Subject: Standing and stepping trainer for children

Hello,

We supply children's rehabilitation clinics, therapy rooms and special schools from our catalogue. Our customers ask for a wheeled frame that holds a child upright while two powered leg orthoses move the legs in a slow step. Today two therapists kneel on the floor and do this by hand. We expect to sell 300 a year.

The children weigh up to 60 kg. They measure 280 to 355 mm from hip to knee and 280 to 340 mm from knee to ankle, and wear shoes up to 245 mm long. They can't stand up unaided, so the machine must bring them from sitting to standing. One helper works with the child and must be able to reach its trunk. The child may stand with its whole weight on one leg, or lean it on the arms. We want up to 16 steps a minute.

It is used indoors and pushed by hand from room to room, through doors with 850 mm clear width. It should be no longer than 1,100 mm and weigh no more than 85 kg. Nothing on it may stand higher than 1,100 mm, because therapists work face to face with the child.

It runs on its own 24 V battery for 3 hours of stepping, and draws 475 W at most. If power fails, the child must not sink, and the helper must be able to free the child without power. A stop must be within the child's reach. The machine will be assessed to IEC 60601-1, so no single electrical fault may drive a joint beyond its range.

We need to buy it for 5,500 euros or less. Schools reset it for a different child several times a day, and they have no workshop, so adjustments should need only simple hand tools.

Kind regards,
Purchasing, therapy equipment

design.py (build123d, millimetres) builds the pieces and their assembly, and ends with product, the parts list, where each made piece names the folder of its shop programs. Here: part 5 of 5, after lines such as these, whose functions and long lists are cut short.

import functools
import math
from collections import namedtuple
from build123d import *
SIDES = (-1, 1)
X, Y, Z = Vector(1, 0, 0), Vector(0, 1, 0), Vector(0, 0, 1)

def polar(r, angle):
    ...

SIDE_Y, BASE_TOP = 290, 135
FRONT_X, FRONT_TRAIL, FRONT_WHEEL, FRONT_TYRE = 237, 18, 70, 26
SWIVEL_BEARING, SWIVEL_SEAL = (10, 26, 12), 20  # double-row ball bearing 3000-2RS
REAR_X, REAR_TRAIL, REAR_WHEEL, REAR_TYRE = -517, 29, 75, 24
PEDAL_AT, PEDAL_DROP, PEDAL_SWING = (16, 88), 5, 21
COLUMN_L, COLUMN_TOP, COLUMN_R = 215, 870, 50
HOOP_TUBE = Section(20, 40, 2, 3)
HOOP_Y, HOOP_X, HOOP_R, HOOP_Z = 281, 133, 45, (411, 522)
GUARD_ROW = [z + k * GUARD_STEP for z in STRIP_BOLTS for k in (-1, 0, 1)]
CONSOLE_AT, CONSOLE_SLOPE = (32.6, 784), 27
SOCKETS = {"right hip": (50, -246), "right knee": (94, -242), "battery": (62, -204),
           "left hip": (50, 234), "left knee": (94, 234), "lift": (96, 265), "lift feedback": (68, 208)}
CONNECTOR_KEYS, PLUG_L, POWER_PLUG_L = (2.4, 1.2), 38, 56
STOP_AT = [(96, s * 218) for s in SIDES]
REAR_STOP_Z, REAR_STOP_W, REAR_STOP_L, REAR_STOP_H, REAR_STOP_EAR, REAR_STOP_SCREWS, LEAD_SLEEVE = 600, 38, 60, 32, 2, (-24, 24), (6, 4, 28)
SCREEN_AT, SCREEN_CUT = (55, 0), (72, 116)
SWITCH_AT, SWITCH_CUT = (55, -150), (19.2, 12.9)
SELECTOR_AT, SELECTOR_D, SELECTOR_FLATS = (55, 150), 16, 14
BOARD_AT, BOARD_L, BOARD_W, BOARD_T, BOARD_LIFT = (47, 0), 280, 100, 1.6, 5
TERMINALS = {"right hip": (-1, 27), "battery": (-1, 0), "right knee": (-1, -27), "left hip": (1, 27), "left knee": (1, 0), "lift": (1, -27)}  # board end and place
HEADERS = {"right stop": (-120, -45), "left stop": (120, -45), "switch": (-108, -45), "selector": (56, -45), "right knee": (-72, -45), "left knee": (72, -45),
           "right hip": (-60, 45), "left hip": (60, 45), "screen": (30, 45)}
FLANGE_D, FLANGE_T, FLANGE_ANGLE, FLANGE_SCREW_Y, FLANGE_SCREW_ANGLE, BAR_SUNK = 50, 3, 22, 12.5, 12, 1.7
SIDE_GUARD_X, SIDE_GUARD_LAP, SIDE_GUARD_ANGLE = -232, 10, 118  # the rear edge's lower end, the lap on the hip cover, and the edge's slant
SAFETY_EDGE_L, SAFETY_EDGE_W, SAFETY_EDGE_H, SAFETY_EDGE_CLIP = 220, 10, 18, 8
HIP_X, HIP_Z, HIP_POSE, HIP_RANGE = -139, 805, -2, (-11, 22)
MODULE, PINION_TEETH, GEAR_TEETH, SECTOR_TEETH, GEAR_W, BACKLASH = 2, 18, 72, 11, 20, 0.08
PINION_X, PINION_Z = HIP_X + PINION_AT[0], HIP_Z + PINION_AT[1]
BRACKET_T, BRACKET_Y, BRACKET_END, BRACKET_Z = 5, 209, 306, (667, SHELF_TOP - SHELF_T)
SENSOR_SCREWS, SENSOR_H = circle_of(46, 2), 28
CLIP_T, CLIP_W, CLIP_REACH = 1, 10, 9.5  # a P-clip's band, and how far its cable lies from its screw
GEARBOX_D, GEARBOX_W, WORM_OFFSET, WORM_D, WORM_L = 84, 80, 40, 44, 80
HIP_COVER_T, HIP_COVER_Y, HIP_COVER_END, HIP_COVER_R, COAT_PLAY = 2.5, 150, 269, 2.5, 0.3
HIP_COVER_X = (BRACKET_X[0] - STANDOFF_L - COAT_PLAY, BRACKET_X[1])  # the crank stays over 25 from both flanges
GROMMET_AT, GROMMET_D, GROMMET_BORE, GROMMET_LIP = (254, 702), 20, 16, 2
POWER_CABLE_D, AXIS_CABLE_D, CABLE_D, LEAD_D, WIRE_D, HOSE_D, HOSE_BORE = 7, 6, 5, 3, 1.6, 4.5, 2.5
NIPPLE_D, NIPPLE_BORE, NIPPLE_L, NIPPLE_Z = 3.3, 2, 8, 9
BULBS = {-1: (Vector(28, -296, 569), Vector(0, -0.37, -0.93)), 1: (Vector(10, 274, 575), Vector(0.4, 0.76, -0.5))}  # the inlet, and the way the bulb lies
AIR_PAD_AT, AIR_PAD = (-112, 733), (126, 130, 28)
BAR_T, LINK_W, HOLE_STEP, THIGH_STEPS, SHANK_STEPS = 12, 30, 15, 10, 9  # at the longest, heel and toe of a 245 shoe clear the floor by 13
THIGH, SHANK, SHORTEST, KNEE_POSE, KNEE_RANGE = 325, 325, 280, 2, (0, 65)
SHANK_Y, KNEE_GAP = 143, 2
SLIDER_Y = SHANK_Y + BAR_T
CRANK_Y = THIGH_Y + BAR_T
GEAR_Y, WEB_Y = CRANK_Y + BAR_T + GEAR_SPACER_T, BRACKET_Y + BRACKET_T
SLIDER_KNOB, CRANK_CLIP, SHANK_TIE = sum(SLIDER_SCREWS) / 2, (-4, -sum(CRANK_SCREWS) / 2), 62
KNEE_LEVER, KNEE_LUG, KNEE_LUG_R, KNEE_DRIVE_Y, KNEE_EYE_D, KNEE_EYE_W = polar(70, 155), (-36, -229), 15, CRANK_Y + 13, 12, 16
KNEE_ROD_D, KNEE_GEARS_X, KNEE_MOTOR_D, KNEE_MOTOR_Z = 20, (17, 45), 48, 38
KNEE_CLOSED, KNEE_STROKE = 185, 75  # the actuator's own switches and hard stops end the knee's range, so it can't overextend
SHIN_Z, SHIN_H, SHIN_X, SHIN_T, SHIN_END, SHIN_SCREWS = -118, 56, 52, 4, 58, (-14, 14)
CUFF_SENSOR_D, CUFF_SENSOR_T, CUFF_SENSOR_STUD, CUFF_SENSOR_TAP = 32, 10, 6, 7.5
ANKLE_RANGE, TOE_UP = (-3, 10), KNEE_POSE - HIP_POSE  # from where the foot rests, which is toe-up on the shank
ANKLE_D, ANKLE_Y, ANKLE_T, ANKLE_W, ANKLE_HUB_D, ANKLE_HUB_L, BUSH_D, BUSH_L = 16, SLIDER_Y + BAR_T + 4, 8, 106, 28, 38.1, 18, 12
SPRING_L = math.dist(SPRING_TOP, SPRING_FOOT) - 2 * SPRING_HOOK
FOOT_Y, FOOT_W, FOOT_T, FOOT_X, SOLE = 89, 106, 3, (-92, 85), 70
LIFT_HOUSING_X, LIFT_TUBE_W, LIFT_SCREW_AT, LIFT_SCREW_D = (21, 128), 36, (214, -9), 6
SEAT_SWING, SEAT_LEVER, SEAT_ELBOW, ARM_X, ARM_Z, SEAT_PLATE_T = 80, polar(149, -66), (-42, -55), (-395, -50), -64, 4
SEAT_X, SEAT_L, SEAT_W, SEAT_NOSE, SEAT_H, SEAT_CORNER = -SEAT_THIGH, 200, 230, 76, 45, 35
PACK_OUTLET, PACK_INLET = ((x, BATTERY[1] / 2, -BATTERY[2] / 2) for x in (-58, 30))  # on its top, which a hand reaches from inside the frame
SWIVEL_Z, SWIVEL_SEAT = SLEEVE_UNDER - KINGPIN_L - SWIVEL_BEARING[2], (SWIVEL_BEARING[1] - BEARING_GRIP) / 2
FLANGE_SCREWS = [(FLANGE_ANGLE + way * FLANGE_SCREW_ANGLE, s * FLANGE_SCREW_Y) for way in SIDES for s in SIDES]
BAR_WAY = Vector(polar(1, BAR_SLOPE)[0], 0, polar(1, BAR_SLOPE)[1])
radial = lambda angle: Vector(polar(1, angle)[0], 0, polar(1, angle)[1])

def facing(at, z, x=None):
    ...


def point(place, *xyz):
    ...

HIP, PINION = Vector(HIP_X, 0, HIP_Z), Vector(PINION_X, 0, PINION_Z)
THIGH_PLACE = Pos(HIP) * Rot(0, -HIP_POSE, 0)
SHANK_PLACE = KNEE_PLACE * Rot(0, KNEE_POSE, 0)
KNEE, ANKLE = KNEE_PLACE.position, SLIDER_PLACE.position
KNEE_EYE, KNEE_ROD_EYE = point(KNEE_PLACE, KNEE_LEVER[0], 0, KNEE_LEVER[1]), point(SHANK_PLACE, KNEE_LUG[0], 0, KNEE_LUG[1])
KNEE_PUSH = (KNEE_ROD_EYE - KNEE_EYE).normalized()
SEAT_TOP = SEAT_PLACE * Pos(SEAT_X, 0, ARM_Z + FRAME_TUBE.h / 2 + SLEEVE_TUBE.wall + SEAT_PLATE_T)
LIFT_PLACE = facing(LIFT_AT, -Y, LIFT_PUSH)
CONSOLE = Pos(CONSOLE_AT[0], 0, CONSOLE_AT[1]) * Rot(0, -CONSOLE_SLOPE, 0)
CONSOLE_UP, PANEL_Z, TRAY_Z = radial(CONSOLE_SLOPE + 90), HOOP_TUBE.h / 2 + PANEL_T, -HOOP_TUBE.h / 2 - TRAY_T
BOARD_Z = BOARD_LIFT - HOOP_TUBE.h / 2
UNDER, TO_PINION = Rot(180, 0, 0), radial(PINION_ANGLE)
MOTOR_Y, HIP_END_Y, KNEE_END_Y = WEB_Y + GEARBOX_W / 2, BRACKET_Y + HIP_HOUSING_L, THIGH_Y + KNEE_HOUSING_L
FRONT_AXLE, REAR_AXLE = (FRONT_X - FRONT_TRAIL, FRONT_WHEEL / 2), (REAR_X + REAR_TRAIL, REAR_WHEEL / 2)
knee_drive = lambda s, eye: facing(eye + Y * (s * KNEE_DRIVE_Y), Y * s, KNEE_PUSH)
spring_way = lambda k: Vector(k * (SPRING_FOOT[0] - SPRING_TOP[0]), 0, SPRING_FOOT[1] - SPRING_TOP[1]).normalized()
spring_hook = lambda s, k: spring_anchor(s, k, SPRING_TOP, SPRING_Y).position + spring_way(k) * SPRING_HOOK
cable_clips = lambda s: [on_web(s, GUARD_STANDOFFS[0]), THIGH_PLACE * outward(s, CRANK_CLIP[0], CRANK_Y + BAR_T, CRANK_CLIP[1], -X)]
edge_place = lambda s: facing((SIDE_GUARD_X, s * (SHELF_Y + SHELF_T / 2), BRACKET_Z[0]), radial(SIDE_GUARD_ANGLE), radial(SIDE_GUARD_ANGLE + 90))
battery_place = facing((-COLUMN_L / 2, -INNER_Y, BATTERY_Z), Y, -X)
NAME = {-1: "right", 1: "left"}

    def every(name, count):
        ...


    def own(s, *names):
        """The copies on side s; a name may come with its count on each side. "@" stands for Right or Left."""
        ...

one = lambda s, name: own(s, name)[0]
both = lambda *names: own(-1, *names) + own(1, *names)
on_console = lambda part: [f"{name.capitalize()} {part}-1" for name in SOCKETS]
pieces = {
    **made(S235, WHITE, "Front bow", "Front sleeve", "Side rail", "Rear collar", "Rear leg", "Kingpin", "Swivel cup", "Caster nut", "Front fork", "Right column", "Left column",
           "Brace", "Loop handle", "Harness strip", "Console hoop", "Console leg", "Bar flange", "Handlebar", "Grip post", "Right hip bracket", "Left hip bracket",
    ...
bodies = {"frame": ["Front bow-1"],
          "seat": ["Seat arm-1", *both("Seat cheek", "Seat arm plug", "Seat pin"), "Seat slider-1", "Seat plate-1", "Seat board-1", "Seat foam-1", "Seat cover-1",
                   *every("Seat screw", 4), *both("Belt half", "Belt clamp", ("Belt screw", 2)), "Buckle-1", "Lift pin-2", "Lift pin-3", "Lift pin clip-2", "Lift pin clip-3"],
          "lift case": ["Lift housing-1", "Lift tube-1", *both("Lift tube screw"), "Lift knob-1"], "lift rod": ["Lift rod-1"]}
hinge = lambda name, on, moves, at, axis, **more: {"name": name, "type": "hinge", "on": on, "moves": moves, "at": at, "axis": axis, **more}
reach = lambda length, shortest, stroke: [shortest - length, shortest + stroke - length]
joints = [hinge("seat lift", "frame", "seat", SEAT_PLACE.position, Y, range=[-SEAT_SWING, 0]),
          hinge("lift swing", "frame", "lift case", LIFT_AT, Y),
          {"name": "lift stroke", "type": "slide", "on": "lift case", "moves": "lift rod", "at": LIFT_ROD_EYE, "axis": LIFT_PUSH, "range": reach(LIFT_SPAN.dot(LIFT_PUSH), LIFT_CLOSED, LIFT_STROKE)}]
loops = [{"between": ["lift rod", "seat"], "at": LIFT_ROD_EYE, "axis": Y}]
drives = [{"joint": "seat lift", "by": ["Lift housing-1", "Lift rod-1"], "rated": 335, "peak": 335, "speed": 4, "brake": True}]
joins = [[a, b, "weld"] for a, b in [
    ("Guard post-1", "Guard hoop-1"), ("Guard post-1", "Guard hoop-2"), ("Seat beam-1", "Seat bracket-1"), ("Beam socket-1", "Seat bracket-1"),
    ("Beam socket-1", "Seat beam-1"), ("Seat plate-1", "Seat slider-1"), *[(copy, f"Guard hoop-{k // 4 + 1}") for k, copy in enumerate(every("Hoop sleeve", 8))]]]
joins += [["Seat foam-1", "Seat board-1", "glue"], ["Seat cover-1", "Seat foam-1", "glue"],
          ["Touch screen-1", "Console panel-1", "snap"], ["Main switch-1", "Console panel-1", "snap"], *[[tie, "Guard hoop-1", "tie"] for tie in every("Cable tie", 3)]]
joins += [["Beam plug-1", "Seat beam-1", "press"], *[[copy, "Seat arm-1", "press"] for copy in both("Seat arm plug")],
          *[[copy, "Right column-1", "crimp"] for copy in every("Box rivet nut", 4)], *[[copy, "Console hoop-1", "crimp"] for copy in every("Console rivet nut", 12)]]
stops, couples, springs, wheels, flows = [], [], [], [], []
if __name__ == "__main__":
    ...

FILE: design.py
    for s in SIDES:
        n, at = NAME[s], lambda p, y: Vector(p) + Y * (s * y)
        bodies |= {
            f"{n} thigh": own(s, "Hip crank", "Hip gear", "Gear spacer", ("Gear screw", 4), ("Gear dowel", 2), "Hip shaft", "Hip shaft pin", "Hip shim",
                              "Hip spacer", ("Hip inner ring", 2), "Hip collar", "Hip nut", "Hip magnet",
                              "Thigh bar", ("Thigh screw", 2), "Knee housing", ("Knee housing screw", 4), ("Knee outer ring", 2), "Knee sensor", ("Knee sensor screw", 2),
                              "Thigh stud", "Thigh stud clip", ("Thigh washer", 2)) + own(s, ("Cable clip", 2), ("Cable clip screw", 2))[1::2],
            f"{n} pinion": own(s, "Hip pinion", "Output shaft", "Pinion key", "Pinion washer", "Pinion screw"),
            f"{n} shank": own(s, "Shank bar", "Knee shaft", "Knee shaft pin", "Knee shim", "Knee spacer", ("Knee inner ring", 2), "Knee collar", "Knee nut", "Knee magnet", "Shank stud",
                              "Shank stud clip", "Shank slider", ("Slider washer", 2), ("Slider screw", 2), "Length knob", "Shank tie",
                              "Shin plate", ("Shin screw", 2), "Cuff sensor", "Calf strap", "Pad plate", "Shin pad", "Pad knob",
                              "Ankle sleeve", "Ankle washer", "Ankle screw", "Stop sleeve", "Stop screw", ("Slider post", 2)),
            f"{n} knee case": own(s, "Knee actuator"), f"{n} knee rod": own(s, "Knee rod"),
            f"{n} foot": own(s, "Ankle bracket", "Ankle hub", ("Ankle bush", 2), ("Spring post", 2), "Footplate", "Heel cup", ("Heel nut", 4), ("Heel washer", 4),
                             ("Heel screw", 4), "Foot strap"),
            f"{n} front fork": own(s, "Front fork", "Swivel cup", "Swivel outer ring", "Axle bush", "Axle bolt", "Axle nut"), f"{n} front wheel": own(s, "Front wheel"),
            f"{n} rear fork": own(s, "Caster body", "Caster axle", ("Caster rivet", 2)), f"{n} rear wheel": own(s, "Caster wheel"), f"{n} pedal": own(s, "Brake pedal")}
        joints += [
            hinge(f"{n} hip", "frame", f"{n} thigh", at(HIP, BRACKET_Y), -Y, range=[a - HIP_POSE for a in HIP_RANGE]),
            hinge(f"{n} pinion", "frame", f"{n} pinion", at(PINION, WEB_Y), -Y),
            hinge(f"{n} knee", f"{n} thigh", f"{n} shank", at(KNEE, CRANK_Y), Y, range=[a - KNEE_POSE for a in KNEE_RANGE]),
            hinge(f"{n} knee swing", f"{n} thigh", f"{n} knee case", at(KNEE_EYE, KNEE_DRIVE_Y), Y),
            {"name": f"{n} knee stroke", "type": "slide", "on": f"{n} knee case", "moves": f"{n} knee rod", "at": at(KNEE_ROD_EYE, KNEE_DRIVE_Y), "axis": KNEE_PUSH,
             "range": reach((KNEE_ROD_EYE - KNEE_EYE).length, KNEE_CLOSED, KNEE_STROKE)},
            hinge(f"{n} ankle", f"{n} shank", f"{n} foot", at(ANKLE, ANKLE_Y + ANKLE_HUB_L / 2), -Y, range=list(ANKLE_RANGE)),
            hinge(f"{n} front swivel", "frame", f"{n} front fork", (FRONT_X, s * SIDE_Y, SWIVEL_Z + SWIVEL_BEARING[2] / 2), Z),
            hinge(f"{n} front wheel", f"{n} front fork", f"{n} front wheel", (FRONT_AXLE[0], s * SIDE_Y, FRONT_AXLE[1]), Y),
            hinge(f"{n} rear swivel", "frame", f"{n} rear fork", (REAR_X, s * SIDE_Y, 95), Z),
            hinge(f"{n} rear wheel", f"{n} rear fork", f"{n} rear wheel", (REAR_AXLE[0], s * SIDE_Y, REAR_AXLE[1]), Y),
            hinge(f"{n} brake", f"{n} rear fork", f"{n} pedal", (REAR_X + PEDAL_AT[0], s * SIDE_Y, PEDAL_AT[1]), Y, range=[0, PEDAL_SWING], holds_by=own(s, "Brake pedal", "Caster body"))]
        loops.append({"between": [f"{n} knee rod", f"{n} shank"], "at": at(KNEE_ROD_EYE, KNEE_DRIVE_Y), "axis": Y})
        couples.append({"follows": f"{n} pinion", "drive": f"{n} hip", "ratio": -GEAR_TEETH / PINION_TEETH, "between": own(s, "Hip pinion", "Hip gear")})
        stops += [{"joint": f"{n} ankle", "at": end, "between": own(s, "Ankle bracket", "Stop sleeve")} for end in ANKLE_RANGE]
        stops += [{"joint": f"{n} hip", "at": end - HIP_POSE, "between": own(s, "Hip gear", "Hip stop")} for end in HIP_RANGE]
        stops.append({"joint": f"{n} brake", "at": PEDAL_SWING, "between": own(s, "Brake pedal", "Caster wheel")})
        springs += [{"copy": copy, "from": [f"{n} shank", spring_hook(s, k)], "to": [f"{n} foot", spring_hook(s, k) + spring_way(k) * SPRING_L]}
                    for k, copy in zip(SIDES, own(s, ("Ankle spring", 2)))]
        wheels += [[f"{n} front wheel", one(s, "Front wheel")], [f"{n} rear wheel", one(s, "Caster wheel")]]
        # The whole user stands on one footplate in mid-step: with the leg's own weight that asks up to 185 N m of the hip and 105 N m of the knee.
        # Hip: 50 N m x 4 x 0.95, at 13.5 / 4 rpm; the peak is the board's limit of 11 A. Knee: 2200 N on a lever of 58 mm at the least
        # That torque carries the user through the footplate; the cuff sensor limits what of it can bend the leg itself
        drives += [{"joint": f"{n} hip", "by": own(s, "@ gearbox", "Output shaft"), "rated": 190, "peak": 225, "speed": 20, "brake": True},
                   {"joint": f"{n} knee", "by": own(s, "Knee actuator", "Knee rod"), "rated": 127, "peak": 127, "speed": 36, "brake": True}]
        joins += [[*own(s, a, b), how] for a, b, how in [
            ("Kingpin", "Front sleeve", "weld"), ("Swivel cup", "Front fork", "weld"), ("Swivel outer ring", "Swivel cup", "press"),
            ("@ column", "Side rail", "weld"), ("Brace", "Side rail", "weld"), ("Brace", "@ column", "weld"),
            ("Rear collar", "Side rail", "weld"), ("Loop handle", "@ column", "weld"), ("Harness strip", "@ column", "weld"), ("Caster nut", "Rear leg", "weld"),
            ("Handlebar", "Bar flange", "weld"), ("Grip post", "@ shelf", "weld"), ("Ankle hub", "Ankle bracket", "weld"), ("Footplate", "Ankle bracket", "weld"),
            ("Leg plug", "Rear leg", "press"), ("Bar grip", "Handlebar", "press"), ("Upright grip", "Grip post", "press"), ("Grommet", "@ hip bracket", "snap"),
            ("Safety edge", "@ shelf", "clamp"), ("Hip shaft pin", "Hip crank", "press"), ("Knee shaft pin", "Shank bar", "press"),
            ("Arm foam", "Arm board", "glue"), ("Arm cover", "Arm foam", "glue"), ("Air pad", "@ hip cover", "glue"), ("Shin pad", "Pad plate", "glue"),
            ("Hip magnet", "Hip shaft", "glue"), ("Knee magnet", "Knee shaft", "glue"), ("Foot strap", "Footplate", "tie"), ("@ hose", "Air pad", "glue"), ("@ hose", "Bulb", "press"), ("Shank tie", "Shank bar", "tie"),
            ("Lead sleeve", "@ column", "press")]]
        joins += [[one(s, a), b, how] for a, b, how in [
            ("Front sleeve", "Front bow-1", "weld"), ("Guard strip", "Guard hoop-1", "weld"), ("Guard strip", "Guard hoop-2", "weld"), ("Console leg", "Console hoop-1", "weld"),
            ("Pivot lug", "Seat beam-1", "weld"), ("Pivot lug", "Seat boss-1", "weld"),
            ("Lift lug", "Seat bracket-1", "weld"), ("Seat cheek", "Seat arm-1", "weld"), ("Seat bush", "Seat boss-1", "press"), ("Belt half", "Buckle-1", "tie"),
            ("Seat pin", "Seat arm-1", "snap"), ("Seat pin", "Seat slider-1", "snap")]]
        joins += [[copy, one(s, seat), "press"] for name, seat in (("Hip outer ring", "Hip housing"), ("Knee outer ring", "Knee housing"), ("Ankle bush", "Ankle hub"))
                  for copy in own(s, (name, 2))]
        joins += [[copy, one(s, seat), how] for name, count, seat, how in (("Heel nut", 4, "Heel cup", "press"), ("Gear dowel", 2, "Hip gear", "press"),
                  ("Guard standoff", 3, "@ gear guard", "press"), ("Arm piping", 2, "Arm cover", "sew")) for copy in own(s, (name, count))]
        joins += [[copy, one(s, "@ column"), "crimp"] for copy in own(s, ("Flange rivet nut", 4), ("Shelf rivet nut", 3), ("Cover rivet nut", 10), ("Rear stop rivet nut", 2))]
        joins += [[copy, one(s, "@ hip bracket"), "weld"] for copy in own(s, "Hip stop", ("Weld nut", 4))]
        joins += [[copy, one(s, "@ column"), "weld"] for copy in own(s, ("Guard bolt sleeve", len(GUARD_ROW)))]
        flows.append({"of": "air", "bar": 0.2, "in": BULBS[s][0], "out": (AIR_PAD_AT[0], s * (HIP_COVER_Y - NIPPLE_Z), AIR_PAD_AT[1] - AIR_PAD[1] / 2), "bore": 1.5})

    # ------------------------------------------------------------ order of assembly
    def put(copies, way=None, travel=30, **more):
        return {"put": [copies] if isinstance(copies, str) else copies, **({"from": way, "travel": travel} if way is not None else {}), **more}

    def group(name, *steps):
        return {"group": name, "steps": list(steps)}

    def bearings(s, joint, k, way):
        return put([own(s, (f"{joint} {ring} ring", 2))[k] for ring in ("outer", "inner")], way)

    def side_frame(s):
        return [group(f"{NAME[s]} side frame", put(own(s, "Side rail")), put(own(s, "Rear collar"), -X, 40), put(own(s, "@ column"), Z), put(own(s, "Brace"), X + Z, 60),
                      put(own(s, "Loop handle"), -X), put(own(s, "Harness strip"), Y * s), put(own(s, ("Guard bolt sleeve", len(GUARD_ROW))), X),
                      put(own(s, ("Shelf rivet nut", 3)), Y * -s, 15), put(own(s, ("Cover rivet nut", 10)), Y * s, 15), put(own(s, ("Rear stop rivet nut", 2)), -X, 15), put(own(s, ("Rail sleeve", 2)), Y * s, 45),
                      *[put(copy, radial(a), 15) for copy, (a, _) in zip(own(s, ("Flange rivet nut", 4)), FLANGE_SCREWS)]),
                put(f"@{NAME[s]} side frame", -X, 60), put(own(s, ("Sleeve bolt", 2)), Y * s, 60), put(own(s, ("Sleeve nut", 2)), Y * -s)]

    def casters(s):
        return [group(f"{NAME[s]} fork", put(own(s, "Front fork")), put(own(s, "Swivel cup"), -Z, 90), put(own(s, "Swivel outer ring", "Swivel inner ring"), Z)),
                put(f"@{NAME[s]} fork", -Z), put(own(s, "Kingpin screw"), -Z, 100),
                put(own(s, "Front wheel", "Axle bush"), -Z, 70), put(own(s, "Axle bolt"), Y * s, 60), put(own(s, "Axle nut"), Y * -s),
                group(f"{NAME[s]} rear leg", put(own(s, "Rear leg")), put(own(s, "Caster nut"), -Z), put(own(s, "Leg plug"), -X), put(own(s, "Leg sleeve"), Z),
                      put(own(s, "Caster stem", "Caster body", "Caster axle", ("Caster rivet", 2), "Caster wheel", "Brake pedal"), -Z)),
                put(f"@{NAME[s]} rear leg", -X, 140), put(own(s, "Leg bolt"), Z, 45), put(own(s, "Leg nut"), -Z)]

    def arm_rest(s):
        out, n = Y * s, NAME[s]
        return [group(f"{n} handlebar", put(own(s, "Bar flange")), put(own(s, "Handlebar"), BAR_WAY), put(own(s, "Bar grip"), along=one(s, "Handlebar"))),
                put(f"@{n} handlebar", radial(FLANGE_ANGLE)),
                *[put(copy, radial(a), 20) for copy, (a, _) in zip(own(s, ("Flange screw", 4)), FLANGE_SCREWS)],
                group(f"{n} shelf", put(own(s, "@ shelf")), put(own(s, "Grip post"), Z), put(own(s, "Upright grip"), Z, 130), put(own(s, "Safety edge"), radial(SIDE_GUARD_ANGLE + 90))),
                put(f"@{n} shelf", -out), put(own(s, ("Shelf screw", 3)), -out, 20),
                group(f"{n} arm pad", put(own(s, "Arm board")), put(own(s, "Arm foam"), Z), put(own(s, "Arm cover"), Z, 60), put(own(s, ("Arm piping", 2)), Z, 60)),
                put(f"@{n} arm pad", Z, 130), put(own(s, ("Pad screw", 3)), -Z, 200),
                put(own(s, "Lead sleeve"), -X, 35), put(own(s, "Rear stop housing", "Rear stop"), -X, 40), put(own(s, ("Rear stop screw", 2)), -X, 20)]

    def hip(s):
        out, n, clips, clip_screws = Y * s, NAME[s], own(s, ("Cable clip", 2)), own(s, ("Cable clip screw", 2))
        return [group(f"{n} hip housing", put(own(s, "Hip housing")), bearings(s, "Hip", 0, -out), put(own(s, "Hip spacer"), out, 70), bearings(s, "Hip", 1, out)),
                group(f"{n} hip crank", put(own(s, "Hip crank")), put(own(s, "Hip shaft"), -out, 140), put(own(s, "Hip shaft pin"), -out), put(own(s, "Gear spacer"), out, 130),
                      put(own(s, "Hip gear"), out, 130), put(own(s, ("Gear dowel", 2)), -out, 35), put(own(s, ("Gear screw", 4)), -out, 35), put(own(s, "Hip shim"), out, 100)),
                group(f"{n} pinion", put(own(s, "Hip pinion")), put(own(s, "Pinion key"), -TO_PINION)),
                group(f"{n} gearmotor", put(own(s, "@ gearbox", "Hip motor", ("Brush cap", 2), "Output shaft")), put(f"@{n} pinion", -out, 100),
                      put(own(s, "Pinion washer"), out), put(own(s, "Pinion screw"), out)),
                group(f"{n} gear guard", put(own(s, "@ gear guard")), put(own(s, ("Guard standoff", 3)), -out)),
                group(f"{n} hip drive", put(own(s, "@ hip bracket")), put(own(s, "Hip stop"), out, 35), put(own(s, ("Weld nut", 4))[:2], -X), put(own(s, ("Weld nut", 4))[2:], X),
                      put(own(s, ("Cover standoff", 2)), -X), put(f"@{n} hip housing", out, 110), put(own(s, ("Hip housing screw", 4)), out, 110),
                      put(f"@{n} gearmotor", out, 130), put(own(s, ("Gearbox screw", 4)), -out), put(f"@{n} hip crank", -out, 130),
                      put(own(s, "Hip collar"), out, 40), put(own(s, "Hip nut"), out, 40), put(own(s, "Hip magnet"), out), put(own(s, "Hip sensor"), out, 40),
                      put(own(s, ("Hip sensor screw", 2)), out, 45), put(f"@{n} gear guard", -Z, 290), put(own(s, ("Gear guard screw", 2)), out, 115),
                      put(clips, -Z, 60), put(clip_screws, out, 140)),
                put(f"@{n} hip drive", -out, 150), put(own(s, ("Hip bolt sleeve", 4))[:2], X), put(own(s, ("Hip bolt sleeve", 4))[2:], -X),
                put(own(s, "Bracket shim"), out, 45), put(own(s, ("Hip bolt", 2)), -X, 40), put(own(s, "Grommet"), X),
                group(f"{n} hip cover", put(own(s, "@ hip cover")), put(own(s, "Air pad"), -out)),
                put(f"@{n} hip cover", -out, 130), put(own(s, ("Hip cover screw", 4))[:2], -X), put(own(s, ("Hip cover screw", 4))[2:], X)]

    def leg(s):
        out, n, forward = Y * s, NAME[s], radial(HIP_POSE - KNEE_POSE)
        return [group(f"{n} knee housing", put(own(s, "Knee housing")), bearings(s, "Knee", 0, -out), put(own(s, "Knee spacer"), out, 50), bearings(s, "Knee", 1, out)),
                group(f"{n} shin pad", put(own(s, "Pad plate")), put(own(s, "Shin pad"), -forward)),
                group(f"{n} cuff", put(own(s, "Calf strap")), put(f"@{n} shin pad", radial(90 + HIP_POSE - KNEE_POSE), 60), put(own(s, "Cuff sensor"), forward)),
                group(f"{n} heel cup", put(own(s, "Heel cup")), put(own(s, ("Heel nut", 4))[:2], Y, 12), put(own(s, ("Heel nut", 4))[2:], -Y, 12)),
                group(f"{n} foot", put(own(s, "Ankle bracket")), put(own(s, "Ankle hub"), out), put(own(s, "Footplate"), Z, 110), put(own(s, ("Ankle bush", 2))[0], -out, 12),
                      put(own(s, ("Ankle bush", 2))[1], out), put(own(s, ("Spring post", 2)), out), put(f"@{n} heel cup", Z, 60),
                      put(own(s, ("Heel washer", 4))[:2], -Y, 12), put(own(s, ("Heel washer", 4))[2:], Y, 12),
                      put(own(s, ("Heel screw", 4))[:2], -Y, 12), put(own(s, ("Heel screw", 4))[2:], Y, 12), put(own(s, "Foot strap"), in_place="threaded"),
                      put(own(s, "Ankle sleeve"), -out), put(own(s, "Shank slider"), Z, 140), put(own(s, "Ankle washer", "Stop sleeve"), out, 35),
                      put(own(s, "Ankle screw", "Stop screw", ("Slider post", 2)), out, 60), put(own(s, ("Ankle spring", 2)), out, 45)),
                group(f"{n} leg", put(own(s, "Shank bar")), put(own(s, "Shin plate"), -out), put(own(s, ("Shin screw", 2)), -out), put(own(s, "Shank stud"), out),
                      put(own(s, "Knee shaft"), -out, 90), put(own(s, "Knee shaft pin"), -out), put(own(s, "Knee shim"), out, 80), put(own(s, "Thigh bar"), out, 80),
                      put(f"@{n} knee housing", out, 80), put(own(s, ("Knee housing screw", 4)), out, 75), put(own(s, "Knee collar"), out), put(own(s, "Knee nut"), out), put(own(s, "Knee magnet"), out),
                      put(own(s, "Knee sensor"), out), put(own(s, ("Knee sensor screw", 2)), out), put(own(s, "Thigh stud"), out),
                      put(own(s, "Knee actuator", "Knee rod"), out, 40), put(own(s, "Thigh stud clip"), -KNEE_PUSH, 20), put(own(s, "Shank stud clip"), KNEE_PUSH, 20),
                      put(f"@{n} foot", -Z, 160), put(own(s, "Length knob"), out), put(own(s, ("Slider washer", 2)), out), put(own(s, ("Slider screw", 2)), out),
                      put(f"@{n} cuff", -forward, 80), put(own(s, "Pad knob"), forward)),
                put(f"@{n} leg", radial(HIP_POSE - 90), 130), put(own(s, ("Thigh washer", 2)), out), put(own(s, ("Thigh screw", 2)), out)]

    SEAT_UP = radial(90 - SEAT_SWING)
    order = [
        put("Front bow-1"), put(both("Front sleeve"), -X), put(both("Kingpin"), -Z),
        *side_frame(-1), *side_frame(1), *casters(-1), *casters(1),
        group("guard", put("Guard hoop-1"), put("Guard post-1", Z), put("Guard hoop-2", Z), put(both("Guard strip"), -X), put(every("Hoop sleeve", 8), X)),
        put("@guard", X, 150), put(every("Guard bolt", 4), X, 45),
        put(every("Box rivet nut", 4), Y, 15),
        group("battery", put("Battery box-1"), put(["Battery-1", "Pack socket-1", "Charge socket-1"], -Y), put(every("Battery screw", 4), Y)), put("@battery", Y, 70), put(every("Battery box screw", 4), Y),
        put("Pack plug-1", Z), *hip(-1), *hip(1), *arm_rest(-1), *arm_rest(1),
        group("tray", put("Tray-1"), put(on_console("socket"), -CONSOLE_UP),
              put([*every("Socket nut", 6), "Battery socket nut-1"], CONSOLE_UP), put(every("Board screw", 6), -CONSOLE_UP),
              put(every("Board spacer", 6), CONSOLE_UP), put("Controller-1", CONSOLE_UP), put(every("Board nut", 6), CONSOLE_UP)),
        group("panel", put("Console panel-1"), put(["Touch screen-1", "Main switch-1", "Weight selector-1", *both("Stop button")], CONSOLE_UP, 40),
              put([*both("Stop button nut"), "Selector nut-1"], -CONSOLE_UP, 45)),
        group("console", put("Console hoop-1"), put(both("Console leg"), -radial(CONSOLE_SLOPE)),
              put(every("Console rivet nut", 12)[:6], -CONSOLE_UP, 15), put(every("Console rivet nut", 12)[6:], CONSOLE_UP, 15), put("@tray", -CONSOLE_UP, 60), put(every("Tray screw", 6), -CONSOLE_UP),
              put("@panel", CONSOLE_UP, 60), put(every("Panel screw", 6), CONSOLE_UP)),
        put("@console", X, 250), put(every("Console bolt", 4), X, 85), put(on_console("plug"), -CONSOLE_UP),
        *leg(-1), *leg(1),
        group("seat arm", put("Seat arm-1"), put("Seat cheek-1", -Y), put("Seat cheek-2", Y),
              put("Seat arm plug-1", radial(180 - SEAT_SWING)), put("Seat arm plug-2", radial(-SEAT_SWING))),
        group("seat pad", put("Seat board-1"), put("Seat foam-1", SEAT_UP), put("Seat cover-1", SEAT_UP, 60)),
        group("belt", put("Buckle-1"), put(both("Belt half"), in_place="threaded")),
        group("seat", put("Seat slider-1"), put("Seat plate-1", SEAT_UP), put("@seat pad", SEAT_UP), put(every("Seat screw", 4), -SEAT_UP),
              put("@belt", path=[SEAT_UP * -15, radial(180 - SEAT_SWING) * 120]), put(both("Belt clamp"), -SEAT_UP), put(every("Belt screw", 4), -SEAT_UP)),
        group("seat lift", put("Seat bracket-1"), put("Seat beam-1", -X), put("Beam socket-1", -X, 200), put(both("Lift lug"), -X), put("Pivot lug-1", -Y), put("Pivot lug-2", Y),
              put("Seat boss-1", Y, 45), put("Beam plug-1", -X), put("Seat bush-1", -Y), put("Seat bush-2", Y), put("@seat arm", Z, 130), put([*bodies["lift case"], "Lift rod-1"], -Z, 80),
              put(every("Lift pin", 3), -Y, 60), put(every("Lift pin clip", 3), -Z, 20),
              put("@seat", radial(180 - SEAT_SWING), 200), put(both("Seat pin"), -Y, 60)),
        put("@seat lift", -X, 700), put(every("Seat bracket screw", 8), X, 35),
        put(every("Cable tie", 3) + both("Shank tie"), in_place="tied"), put(both("@ hose"), in_place="threaded"),
        *[put(own(s, "Bulb"), path=[BULBS[s][1].normalized() * 10, Y * (s * 60)]) for s in SIDES],
        *[step for s in SIDES for step in (put(own(s, "Column cover"), Y * s), put(own(s, ("Cover screw", 10)), Y * s))],
    ]

    # ------------------------------------------------------------ cables
    def run(body, *corners):
        """Points and headings along corners that are rounded as widely as they allow."""
        at = [Vector(c) for c in corners]
        legs = [b - a for a, b in zip(at, at[1:])]
        room = [leg.length / (1 if k in (0, len(legs) - 1) else 2) for k, leg in enumerate(legs)]
        marks = [(at[0], legs[0])]
        for k, corner in enumerate(at[1:-1]):
            marks += [(corner + leg.normalized() * (way * min(room[k:k + 2])), leg) for way, leg in zip(SIDES, legs[k:])]
        marks.append((at[-1], legs[-1]))
        return [[body, p, leg.normalized()] for k, (p, leg) in enumerate(marks) if k == 0 or (p - marks[k - 1][0]).length > 1]

    def cable(d, *runs, finish="#141416 rubber"):
        """Between two runs the cable hangs free."""
        return {"d": d, "finish": finish, "through": [mark for marks in runs for mark in marks]}

    def from_plug(name, straight):
        return [point(CONSOLE, *SOCKETS[name], TRAY_Z - (POWER_PLUG_L if name == "battery" else PLUG_L) - v) for v in (0, straight)]

    def in_grommet(s, angle, x):
        dy, dz = polar(4, angle)
        return x, s * (GROMMET_AT[0] + dy), GROMMET_AT[1] + dz

    def inside(d, *corners):
        return cable(d, run("frame", *(point(CONSOLE, *c) for c in corners)))

    def socket_lead(name, *via, terminal=None, shift=0, pin=0, d=4):
        (end, place), (u, y) = TERMINALS[terminal or name], SOCKETS[name]
        return inside(d, (u + pin, y, TRAY_Z + 10), (u + pin, y, 6), *via,
                      *[(BOARD_AT[0] - place + shift, end * (BOARD_L / 2 + v), BOARD_Z + BOARD_T + 4.5) for v in (18, -1)])

    def header_lead(name, *corners, d=2.5, pin=0):
        x, y = HEADERS[name]
        return inside(d, *corners, *[(BOARD_AT[0] - y, x + pin, w) for w in (13, BOARD_Z + BOARD_T + 7)])

    def wire_pair(name, side, *corners):
        """Out to a switch and back, side by side, from the two pins of its header."""
        return [header_lead(name, *[(u + k * 2, y, w) for u, y, w in corners], d=WIRE_D, pin=k * side * 1.27) for k in SIDES]

    # Rails: BAT, 24 V 25 A from the battery, by 2 x 2.5 mm2 and the 20 mm sockets, to the main fuse; DRIVE, 24 V behind relays K1 and K2 in series,
    # 5 A in the mean of a step and 19 A at its peak; LOGIC, 24 V 0.8 A behind a 2 A fuse and the main switch; 5 V 1 A from a converter for controller, screen and sensors;
    # 12 V 0.1 A for the gate drivers, from a converter behind the stop buttons.
    # Each motor has a fuse and a bridge of its own, which a comparator chops at the motor's limit whatever the controller does.
    # The weight selector, by its own lead, sets the four leg motors' limits to 55, 79 or 100 % for a user of up to 30, 45 or 60 kg; an open lead gives the lowest.
    # Hip motors, 9.2 A, limit 11 A: right behind terminal J1, left behind J3, each by its hip cable (2 x 1 mm2, 7 x 0.14), which also carries its hip sensor and its side's safety edge and rear stop.
    # Knee actuators, limit 6.7 A: right behind J2, left behind J4, each by its knee cable (drag-chain grade, 2 x 0.75 mm2, 7 x 0.14), which also carries its knee and cuff sensors.
    # Knee brakes, 0.25 A: each has two cores of the knee cable and a transistor of its own, and is fed through the stop buttons.
    # Angle sensors: both channels have a pull-down, a filter and an analogue input, and the controller stops unless they add up to 5 V. Each falls to 1 V just before
    # one end of the range, where a comparator blocks that direction; a broken core reads 0 V and blocks it too.
    # Cuff sensors: at 150 N on the strap, comparators block that leg's hip and knee from bending, and at 150 N on the pad from straightening, without the controller.
    # That is 16 N m at the child's knee and 31 N m at the hip; the way that eases the leg stays free.
    # The leads of sensors, edges and rear stops join their axis's cable at the drive
    # Lift actuator, limit 5 A, run only while its key on the screen is held: behind J5, by the lift cable; its Hall pulses come to a counter input by the pale feedback lead.
    # Safety edges: a comparator blocks the lift from rising while either is pressed or its lead is broken; it can still be lowered.
    # The four stop buttons are in series, and each drops both relays, the gate drivers and both brakes; worms and brakes then hold the pose. The controller tests each relay's contact before it starts.
    # Without power, a helper winds each hip with a hexagon key, lifts each knee's brake by its lever, and lowers the seat by the red knob.
    UNDER_HOOP = HOOP_Z[0] - HOOP_TUBE.h / 2 - CABLE_D / 2 - 0.2
    down_column = lambda s, name, straight: [*from_plug(name, straight), *(in_grommet(s, -60, x) for x in (30, -51)), (-51, s * 300, in_grommet(s, -60, 0)[2])]
    on_pack = [point(battery_place * facing(PACK_OUTLET, Y), 0, 0, POWER_PLUG_L + v) for v in (25, 0)]
    # The lift's leads hang slack down the left column, enough for the guard's lowest step.
    # Below the hoop they stay within 25 of the centre plane, where no shin or foot comes at any leg length
    on_lift = lambda *places: run("lift case", *(point(LIFT_PLACE, LIFT_HOUSING_X[0] + x, down, -y) for x, y, down in places))
    cables = [
        cable(POWER_CABLE_D, run("frame", *down_column(-1, "battery", 44), (-51, -300, 620), *on_pack)),
        cable(CABLE_D, run("frame", *down_column(1, "lift", 62), (-51, 300, 650), (-34, 292, 610), (-34, 292, 520), (-34, 258, 470), (-12, 256, UNDER_HOOP), (23, HOOP_Y - 4, UNDER_HOOP), (47, HOOP_Y - 4, UNDER_HOOP),
                           (HOOP_X - 4, HOOP_Y - 4, UNDER_HOOP), (HOOP_X - 4, 180, UNDER_HOOP), (HOOP_X - 4, 62, UNDER_HOOP), (148, 20, 368), (146, 20, 345)),
              on_lift((-12, 17, 26), (0, 17, 23))),
        cable(LEAD_D, run("frame", *from_plug("lift feedback", 14), (140, 292, 745), (101, 300, 617), (72, 295, 525),
                          (9, 295, 510), (9, 295, UNDER_HOOP), (28, HOOP_Y + 4, UNDER_HOOP), (HOOP_X + 4, HOOP_Y + 4, UNDER_HOOP),
                          (HOOP_X + 4, 180, UNDER_HOOP), (HOOP_X + 4, 33, UNDER_HOOP), (112, 33, 384)), on_lift((-6, 8, -22), (0, 8, -22)), finish="#b9b9b4 plastic"),
        socket_lead("right hip", (26, -205, 2)), *[socket_lead("battery", (54 + k * 2.5, -180, 1), shift=k * 2.5, pin=k * 2.5, d=3.2) for k in SIDES],
        socket_lead("right knee", (66, -232, 4), (80, -185, -3)),
        socket_lead("left hip", (26, 198, 2)), socket_lead("left knee", (62, 229, 4), (50, 190, -2)),
        socket_lead("lift", (117, 238, 4), (115, 192, -7), shift=4), socket_lead("lift feedback", (69, 178, 2), terminal="lift", shift=-3, d=LEAD_D),
        *wire_pair("switch", -1, (SWITCH_AT[0], SWITCH_AT[1] + 2.4, 7.5), (SWITCH_AT[0], -128, 9)),
        header_lead("selector", (SELECTOR_AT[0], SELECTOR_AT[1] - SELECTOR_D / 2, 7.5), (SELECTOR_AT[0], 124, 9), d=LEAD_D),
        header_lead("screen", (SCREEN_AT[0] - SCREEN_CUT[0] / 2, HEADERS["screen"][0], 13))]

    for s, (u, y) in zip(SIDES, STOP_AT):
        n, barrel = NAME[s], Vector(PINION_X + WORM_OFFSET, s * MOTOR_Y, PINION_Z + WORM_L / 2)
        on_thigh = lambda *places: run(f"{n} thigh", *(point(THIGH_PLACE, x, s * y, z) for x, y, z in places))
        on_case = lambda *places: run(f"{n} knee case", *(point(knee_drive(s, KNEE_EYE), KNEE_GEARS_X[0] + x, 0, z) for x, z in places))
        on_shank = lambda *places: run(f"{n} shank", *(point(SHANK_PLACE, x, s * y, z) for x, y, z in places))
        on_sensor = lambda angle, *radii: on_thigh(*[(x, KNEE_END_Y + SENSOR_H - 4, z - THIGH) for x, z in (polar(r, angle) for r in radii)])
        clip = point(cable_clips(s)[0], CLIP_REACH, 0, AXIS_CABLE_D / 2 + CLIP_T)
        crank_x, crank_y, crank_z = CRANK_CLIP[0] - CLIP_REACH, CRANK_Y + BAR_T + AXIS_CABLE_D / 2 + CLIP_T, CRANK_CLIP[1]
        cuff_x, tie_y, behind_cover = SHIN_X - CUFF_SENSOR_T / 2, SLIDER_Y + LEAD_D / 2 + 0.2, HIP_COVER_X[0] - HIP_COVER_T - LEAD_D
        cables += [
            header_lead(f"{n} knee", *[(*SOCKETS[f"{n} knee"], w) for w in (TRAY_Z + 10, 10)], (113, s * 232, 10), (110, s * 120, 13), d=LEAD_D),
            header_lead(f"{n} hip", *[(SOCKETS[f"{n} hip"][0], SOCKETS[f"{n} hip"][1] + s * 3.5, w) for w in (TRAY_Z + 10, 12)], (2, s * 215, 13)),
            *wire_pair(f"{n} stop", -s, (u, y - s * 9.5, 2), (u, s * 185, 2), (u - 2, s * 155, 13)),
            cable(AXIS_CABLE_D, run("frame", *from_plug(f"{n} hip", 48), *(in_grommet(s, 180, x) for x in (30, barrel.X + WORM_D / 2)))),
            cable(LEAD_D, run("frame", barrel, (barrel.X, barrel.Y, HIP_Z + 5), *((HIP_X + v, s * (HIP_END_Y + 22), HIP_Z) for v in (38, 15)))),
            cable(LEAD_D, run("frame", *(point(edge_place(s), SAFETY_EDGE_H / 3, 0, v) for v in (0, -12)), (behind_cover, s * 175, 662), (behind_cover, s * 230, 662),
                              (-205, barrel.Y, 655), (-178, barrel.Y, 655), (-178, barrel.Y, PINION_Z), (PINION_X - GEARBOX_D / 2, barrel.Y, PINION_Z))),
            # The rear stop's lead goes straight through the post and up beside the edge's
            cable(LEAD_D, run("frame", (-COLUMN_L - REAR_STOP_H + 28, s * SIDE_Y, REAR_STOP_Z), (-156, s * SIDE_Y, REAR_STOP_Z), (-178, barrel.Y + s * 8, REAR_STOP_Z + 40),
                              (-178, barrel.Y + s * 8, PINION_Z), (PINION_X - GEARBOX_D / 2, barrel.Y + s * 8, PINION_Z))),
            # The knee cable hangs in a loop 220 long between its clips on bracket and crank, which the hip moves 120 apart at most.
            # From the crank it arches over to the actuator, with slack for the longest thigh
            cable(AXIS_CABLE_D, run("frame", *from_plug(f"{n} knee", 62), *(in_grommet(s, 60, x) for x in (30, -53)), (-63, s * 302, 736), (-169, s * 302, 736),
                                    (-169, s * 260, 736), (clip.X, clip.Y, 736), (clip.X, clip.Y, 670), (clip.X - 9, clip.Y + s * 6, 548), (clip.X + 3, clip.Y - s * 16, 548)),
                  on_thigh((crank_x, crank_y, crank_z - 30), (crank_x, crank_y, crank_z + 32), (crank_x - 46, crank_y, crank_z + 32), (crank_x - 66, crank_y + 10, crank_z - 30)),
                  on_case((-12, KNEE_MOTOR_Z + 8), (0, KNEE_MOTOR_Z + 8))),
            cable(LEAD_D, on_sensor(120, 15, 26), on_case((-10, KNEE_MOTOR_Z + 19), (0, KNEE_MOTOR_Z + 19))),
            # The cuff sensor's lead crosses the knee close to its axis, and goes on with the knee sensor's
            cable(LEAD_D, on_shank((cuff_x, FOOT_Y + CUFF_SENSOR_D / 2, SHIN_Z), (cuff_x, SHANK_Y - 10, SHIN_Z), (cuff_x, SHANK_Y - 10, -82), (30, tie_y + 1, -82),
                                   (0, tie_y, -82), (0, tie_y, 20 - SHANK_TIE), (0, KNEE_END_Y - 20, 10 - SHANK_TIE)), on_sensor(-122, 30, 15))]

    step_pose = lambda lead, trail, hip, knee, back: {f"{lead} hip": hip, f"{lead} knee": knee, f"{trail} hip": back, f"{trail} knee": 0}
    product = {
        "name": "Child standing and stepping trainer", "yearly": 300,
        "pieces": pieces, "bodies": bodies, "joins": joins, "joints": joints, "stops": stops, "loops": loops, "couples": couples, "springs": springs,
        "drives": drives, "cables": cables, "order": order,
        "rolls": {"along": X, "wheels": wheels},
        "tools": [{"on": one(s, "Footplate"), "at": ANKLE + Vector(0, s * FOOT_Y, -SOLE), "payload_kg": 30} for s in SIDES] + [
            {"on": "Seat board-1", "at": point(SEAT_TOP, 0, 0, SEAT_H), "payload_kg": 60}],
        # A user of 60 kg: sitting, standing on either foot, and leaning on the arm pads. A footplate bears half of that in any pose, and all of it in stance
        "carries": [{"on": [copy], "newtons": 600} for copy in ("Seat board-1", *both("Footplate"))] + [{"on": both("Arm board"), "newtons": 600}],
        "show": [{"move": {"seat lift": -SEAT_SWING}, "seconds": 1}, {"move": {"seat lift": 0}, "seconds": 1.2},
                 {"move": step_pose("left", "right", 20, 58, -4), "seconds": 0.8}, {"move": step_pose("left", "right", 23, 6, -8), "seconds": 0.7},
                 {"move": step_pose("right", "left", 20, 58, -4), "seconds": 0.9}, {"move": step_pose("right", "left", 23, 6, -8), "seconds": 0.7},
                 {"move": step_pose("left", "right", 0, 0, 0), "seconds": 0.7}],
        # The watts are the peak of a step; its mean with the heaviest user is 140 W, so the 480 Wh pack lasts 3 hours
        "spec": {"grams": 66000, "size": [887, 682, 958], "volts": 24, "watts": 475, "run_hours": 3, "flows": flows},
    }
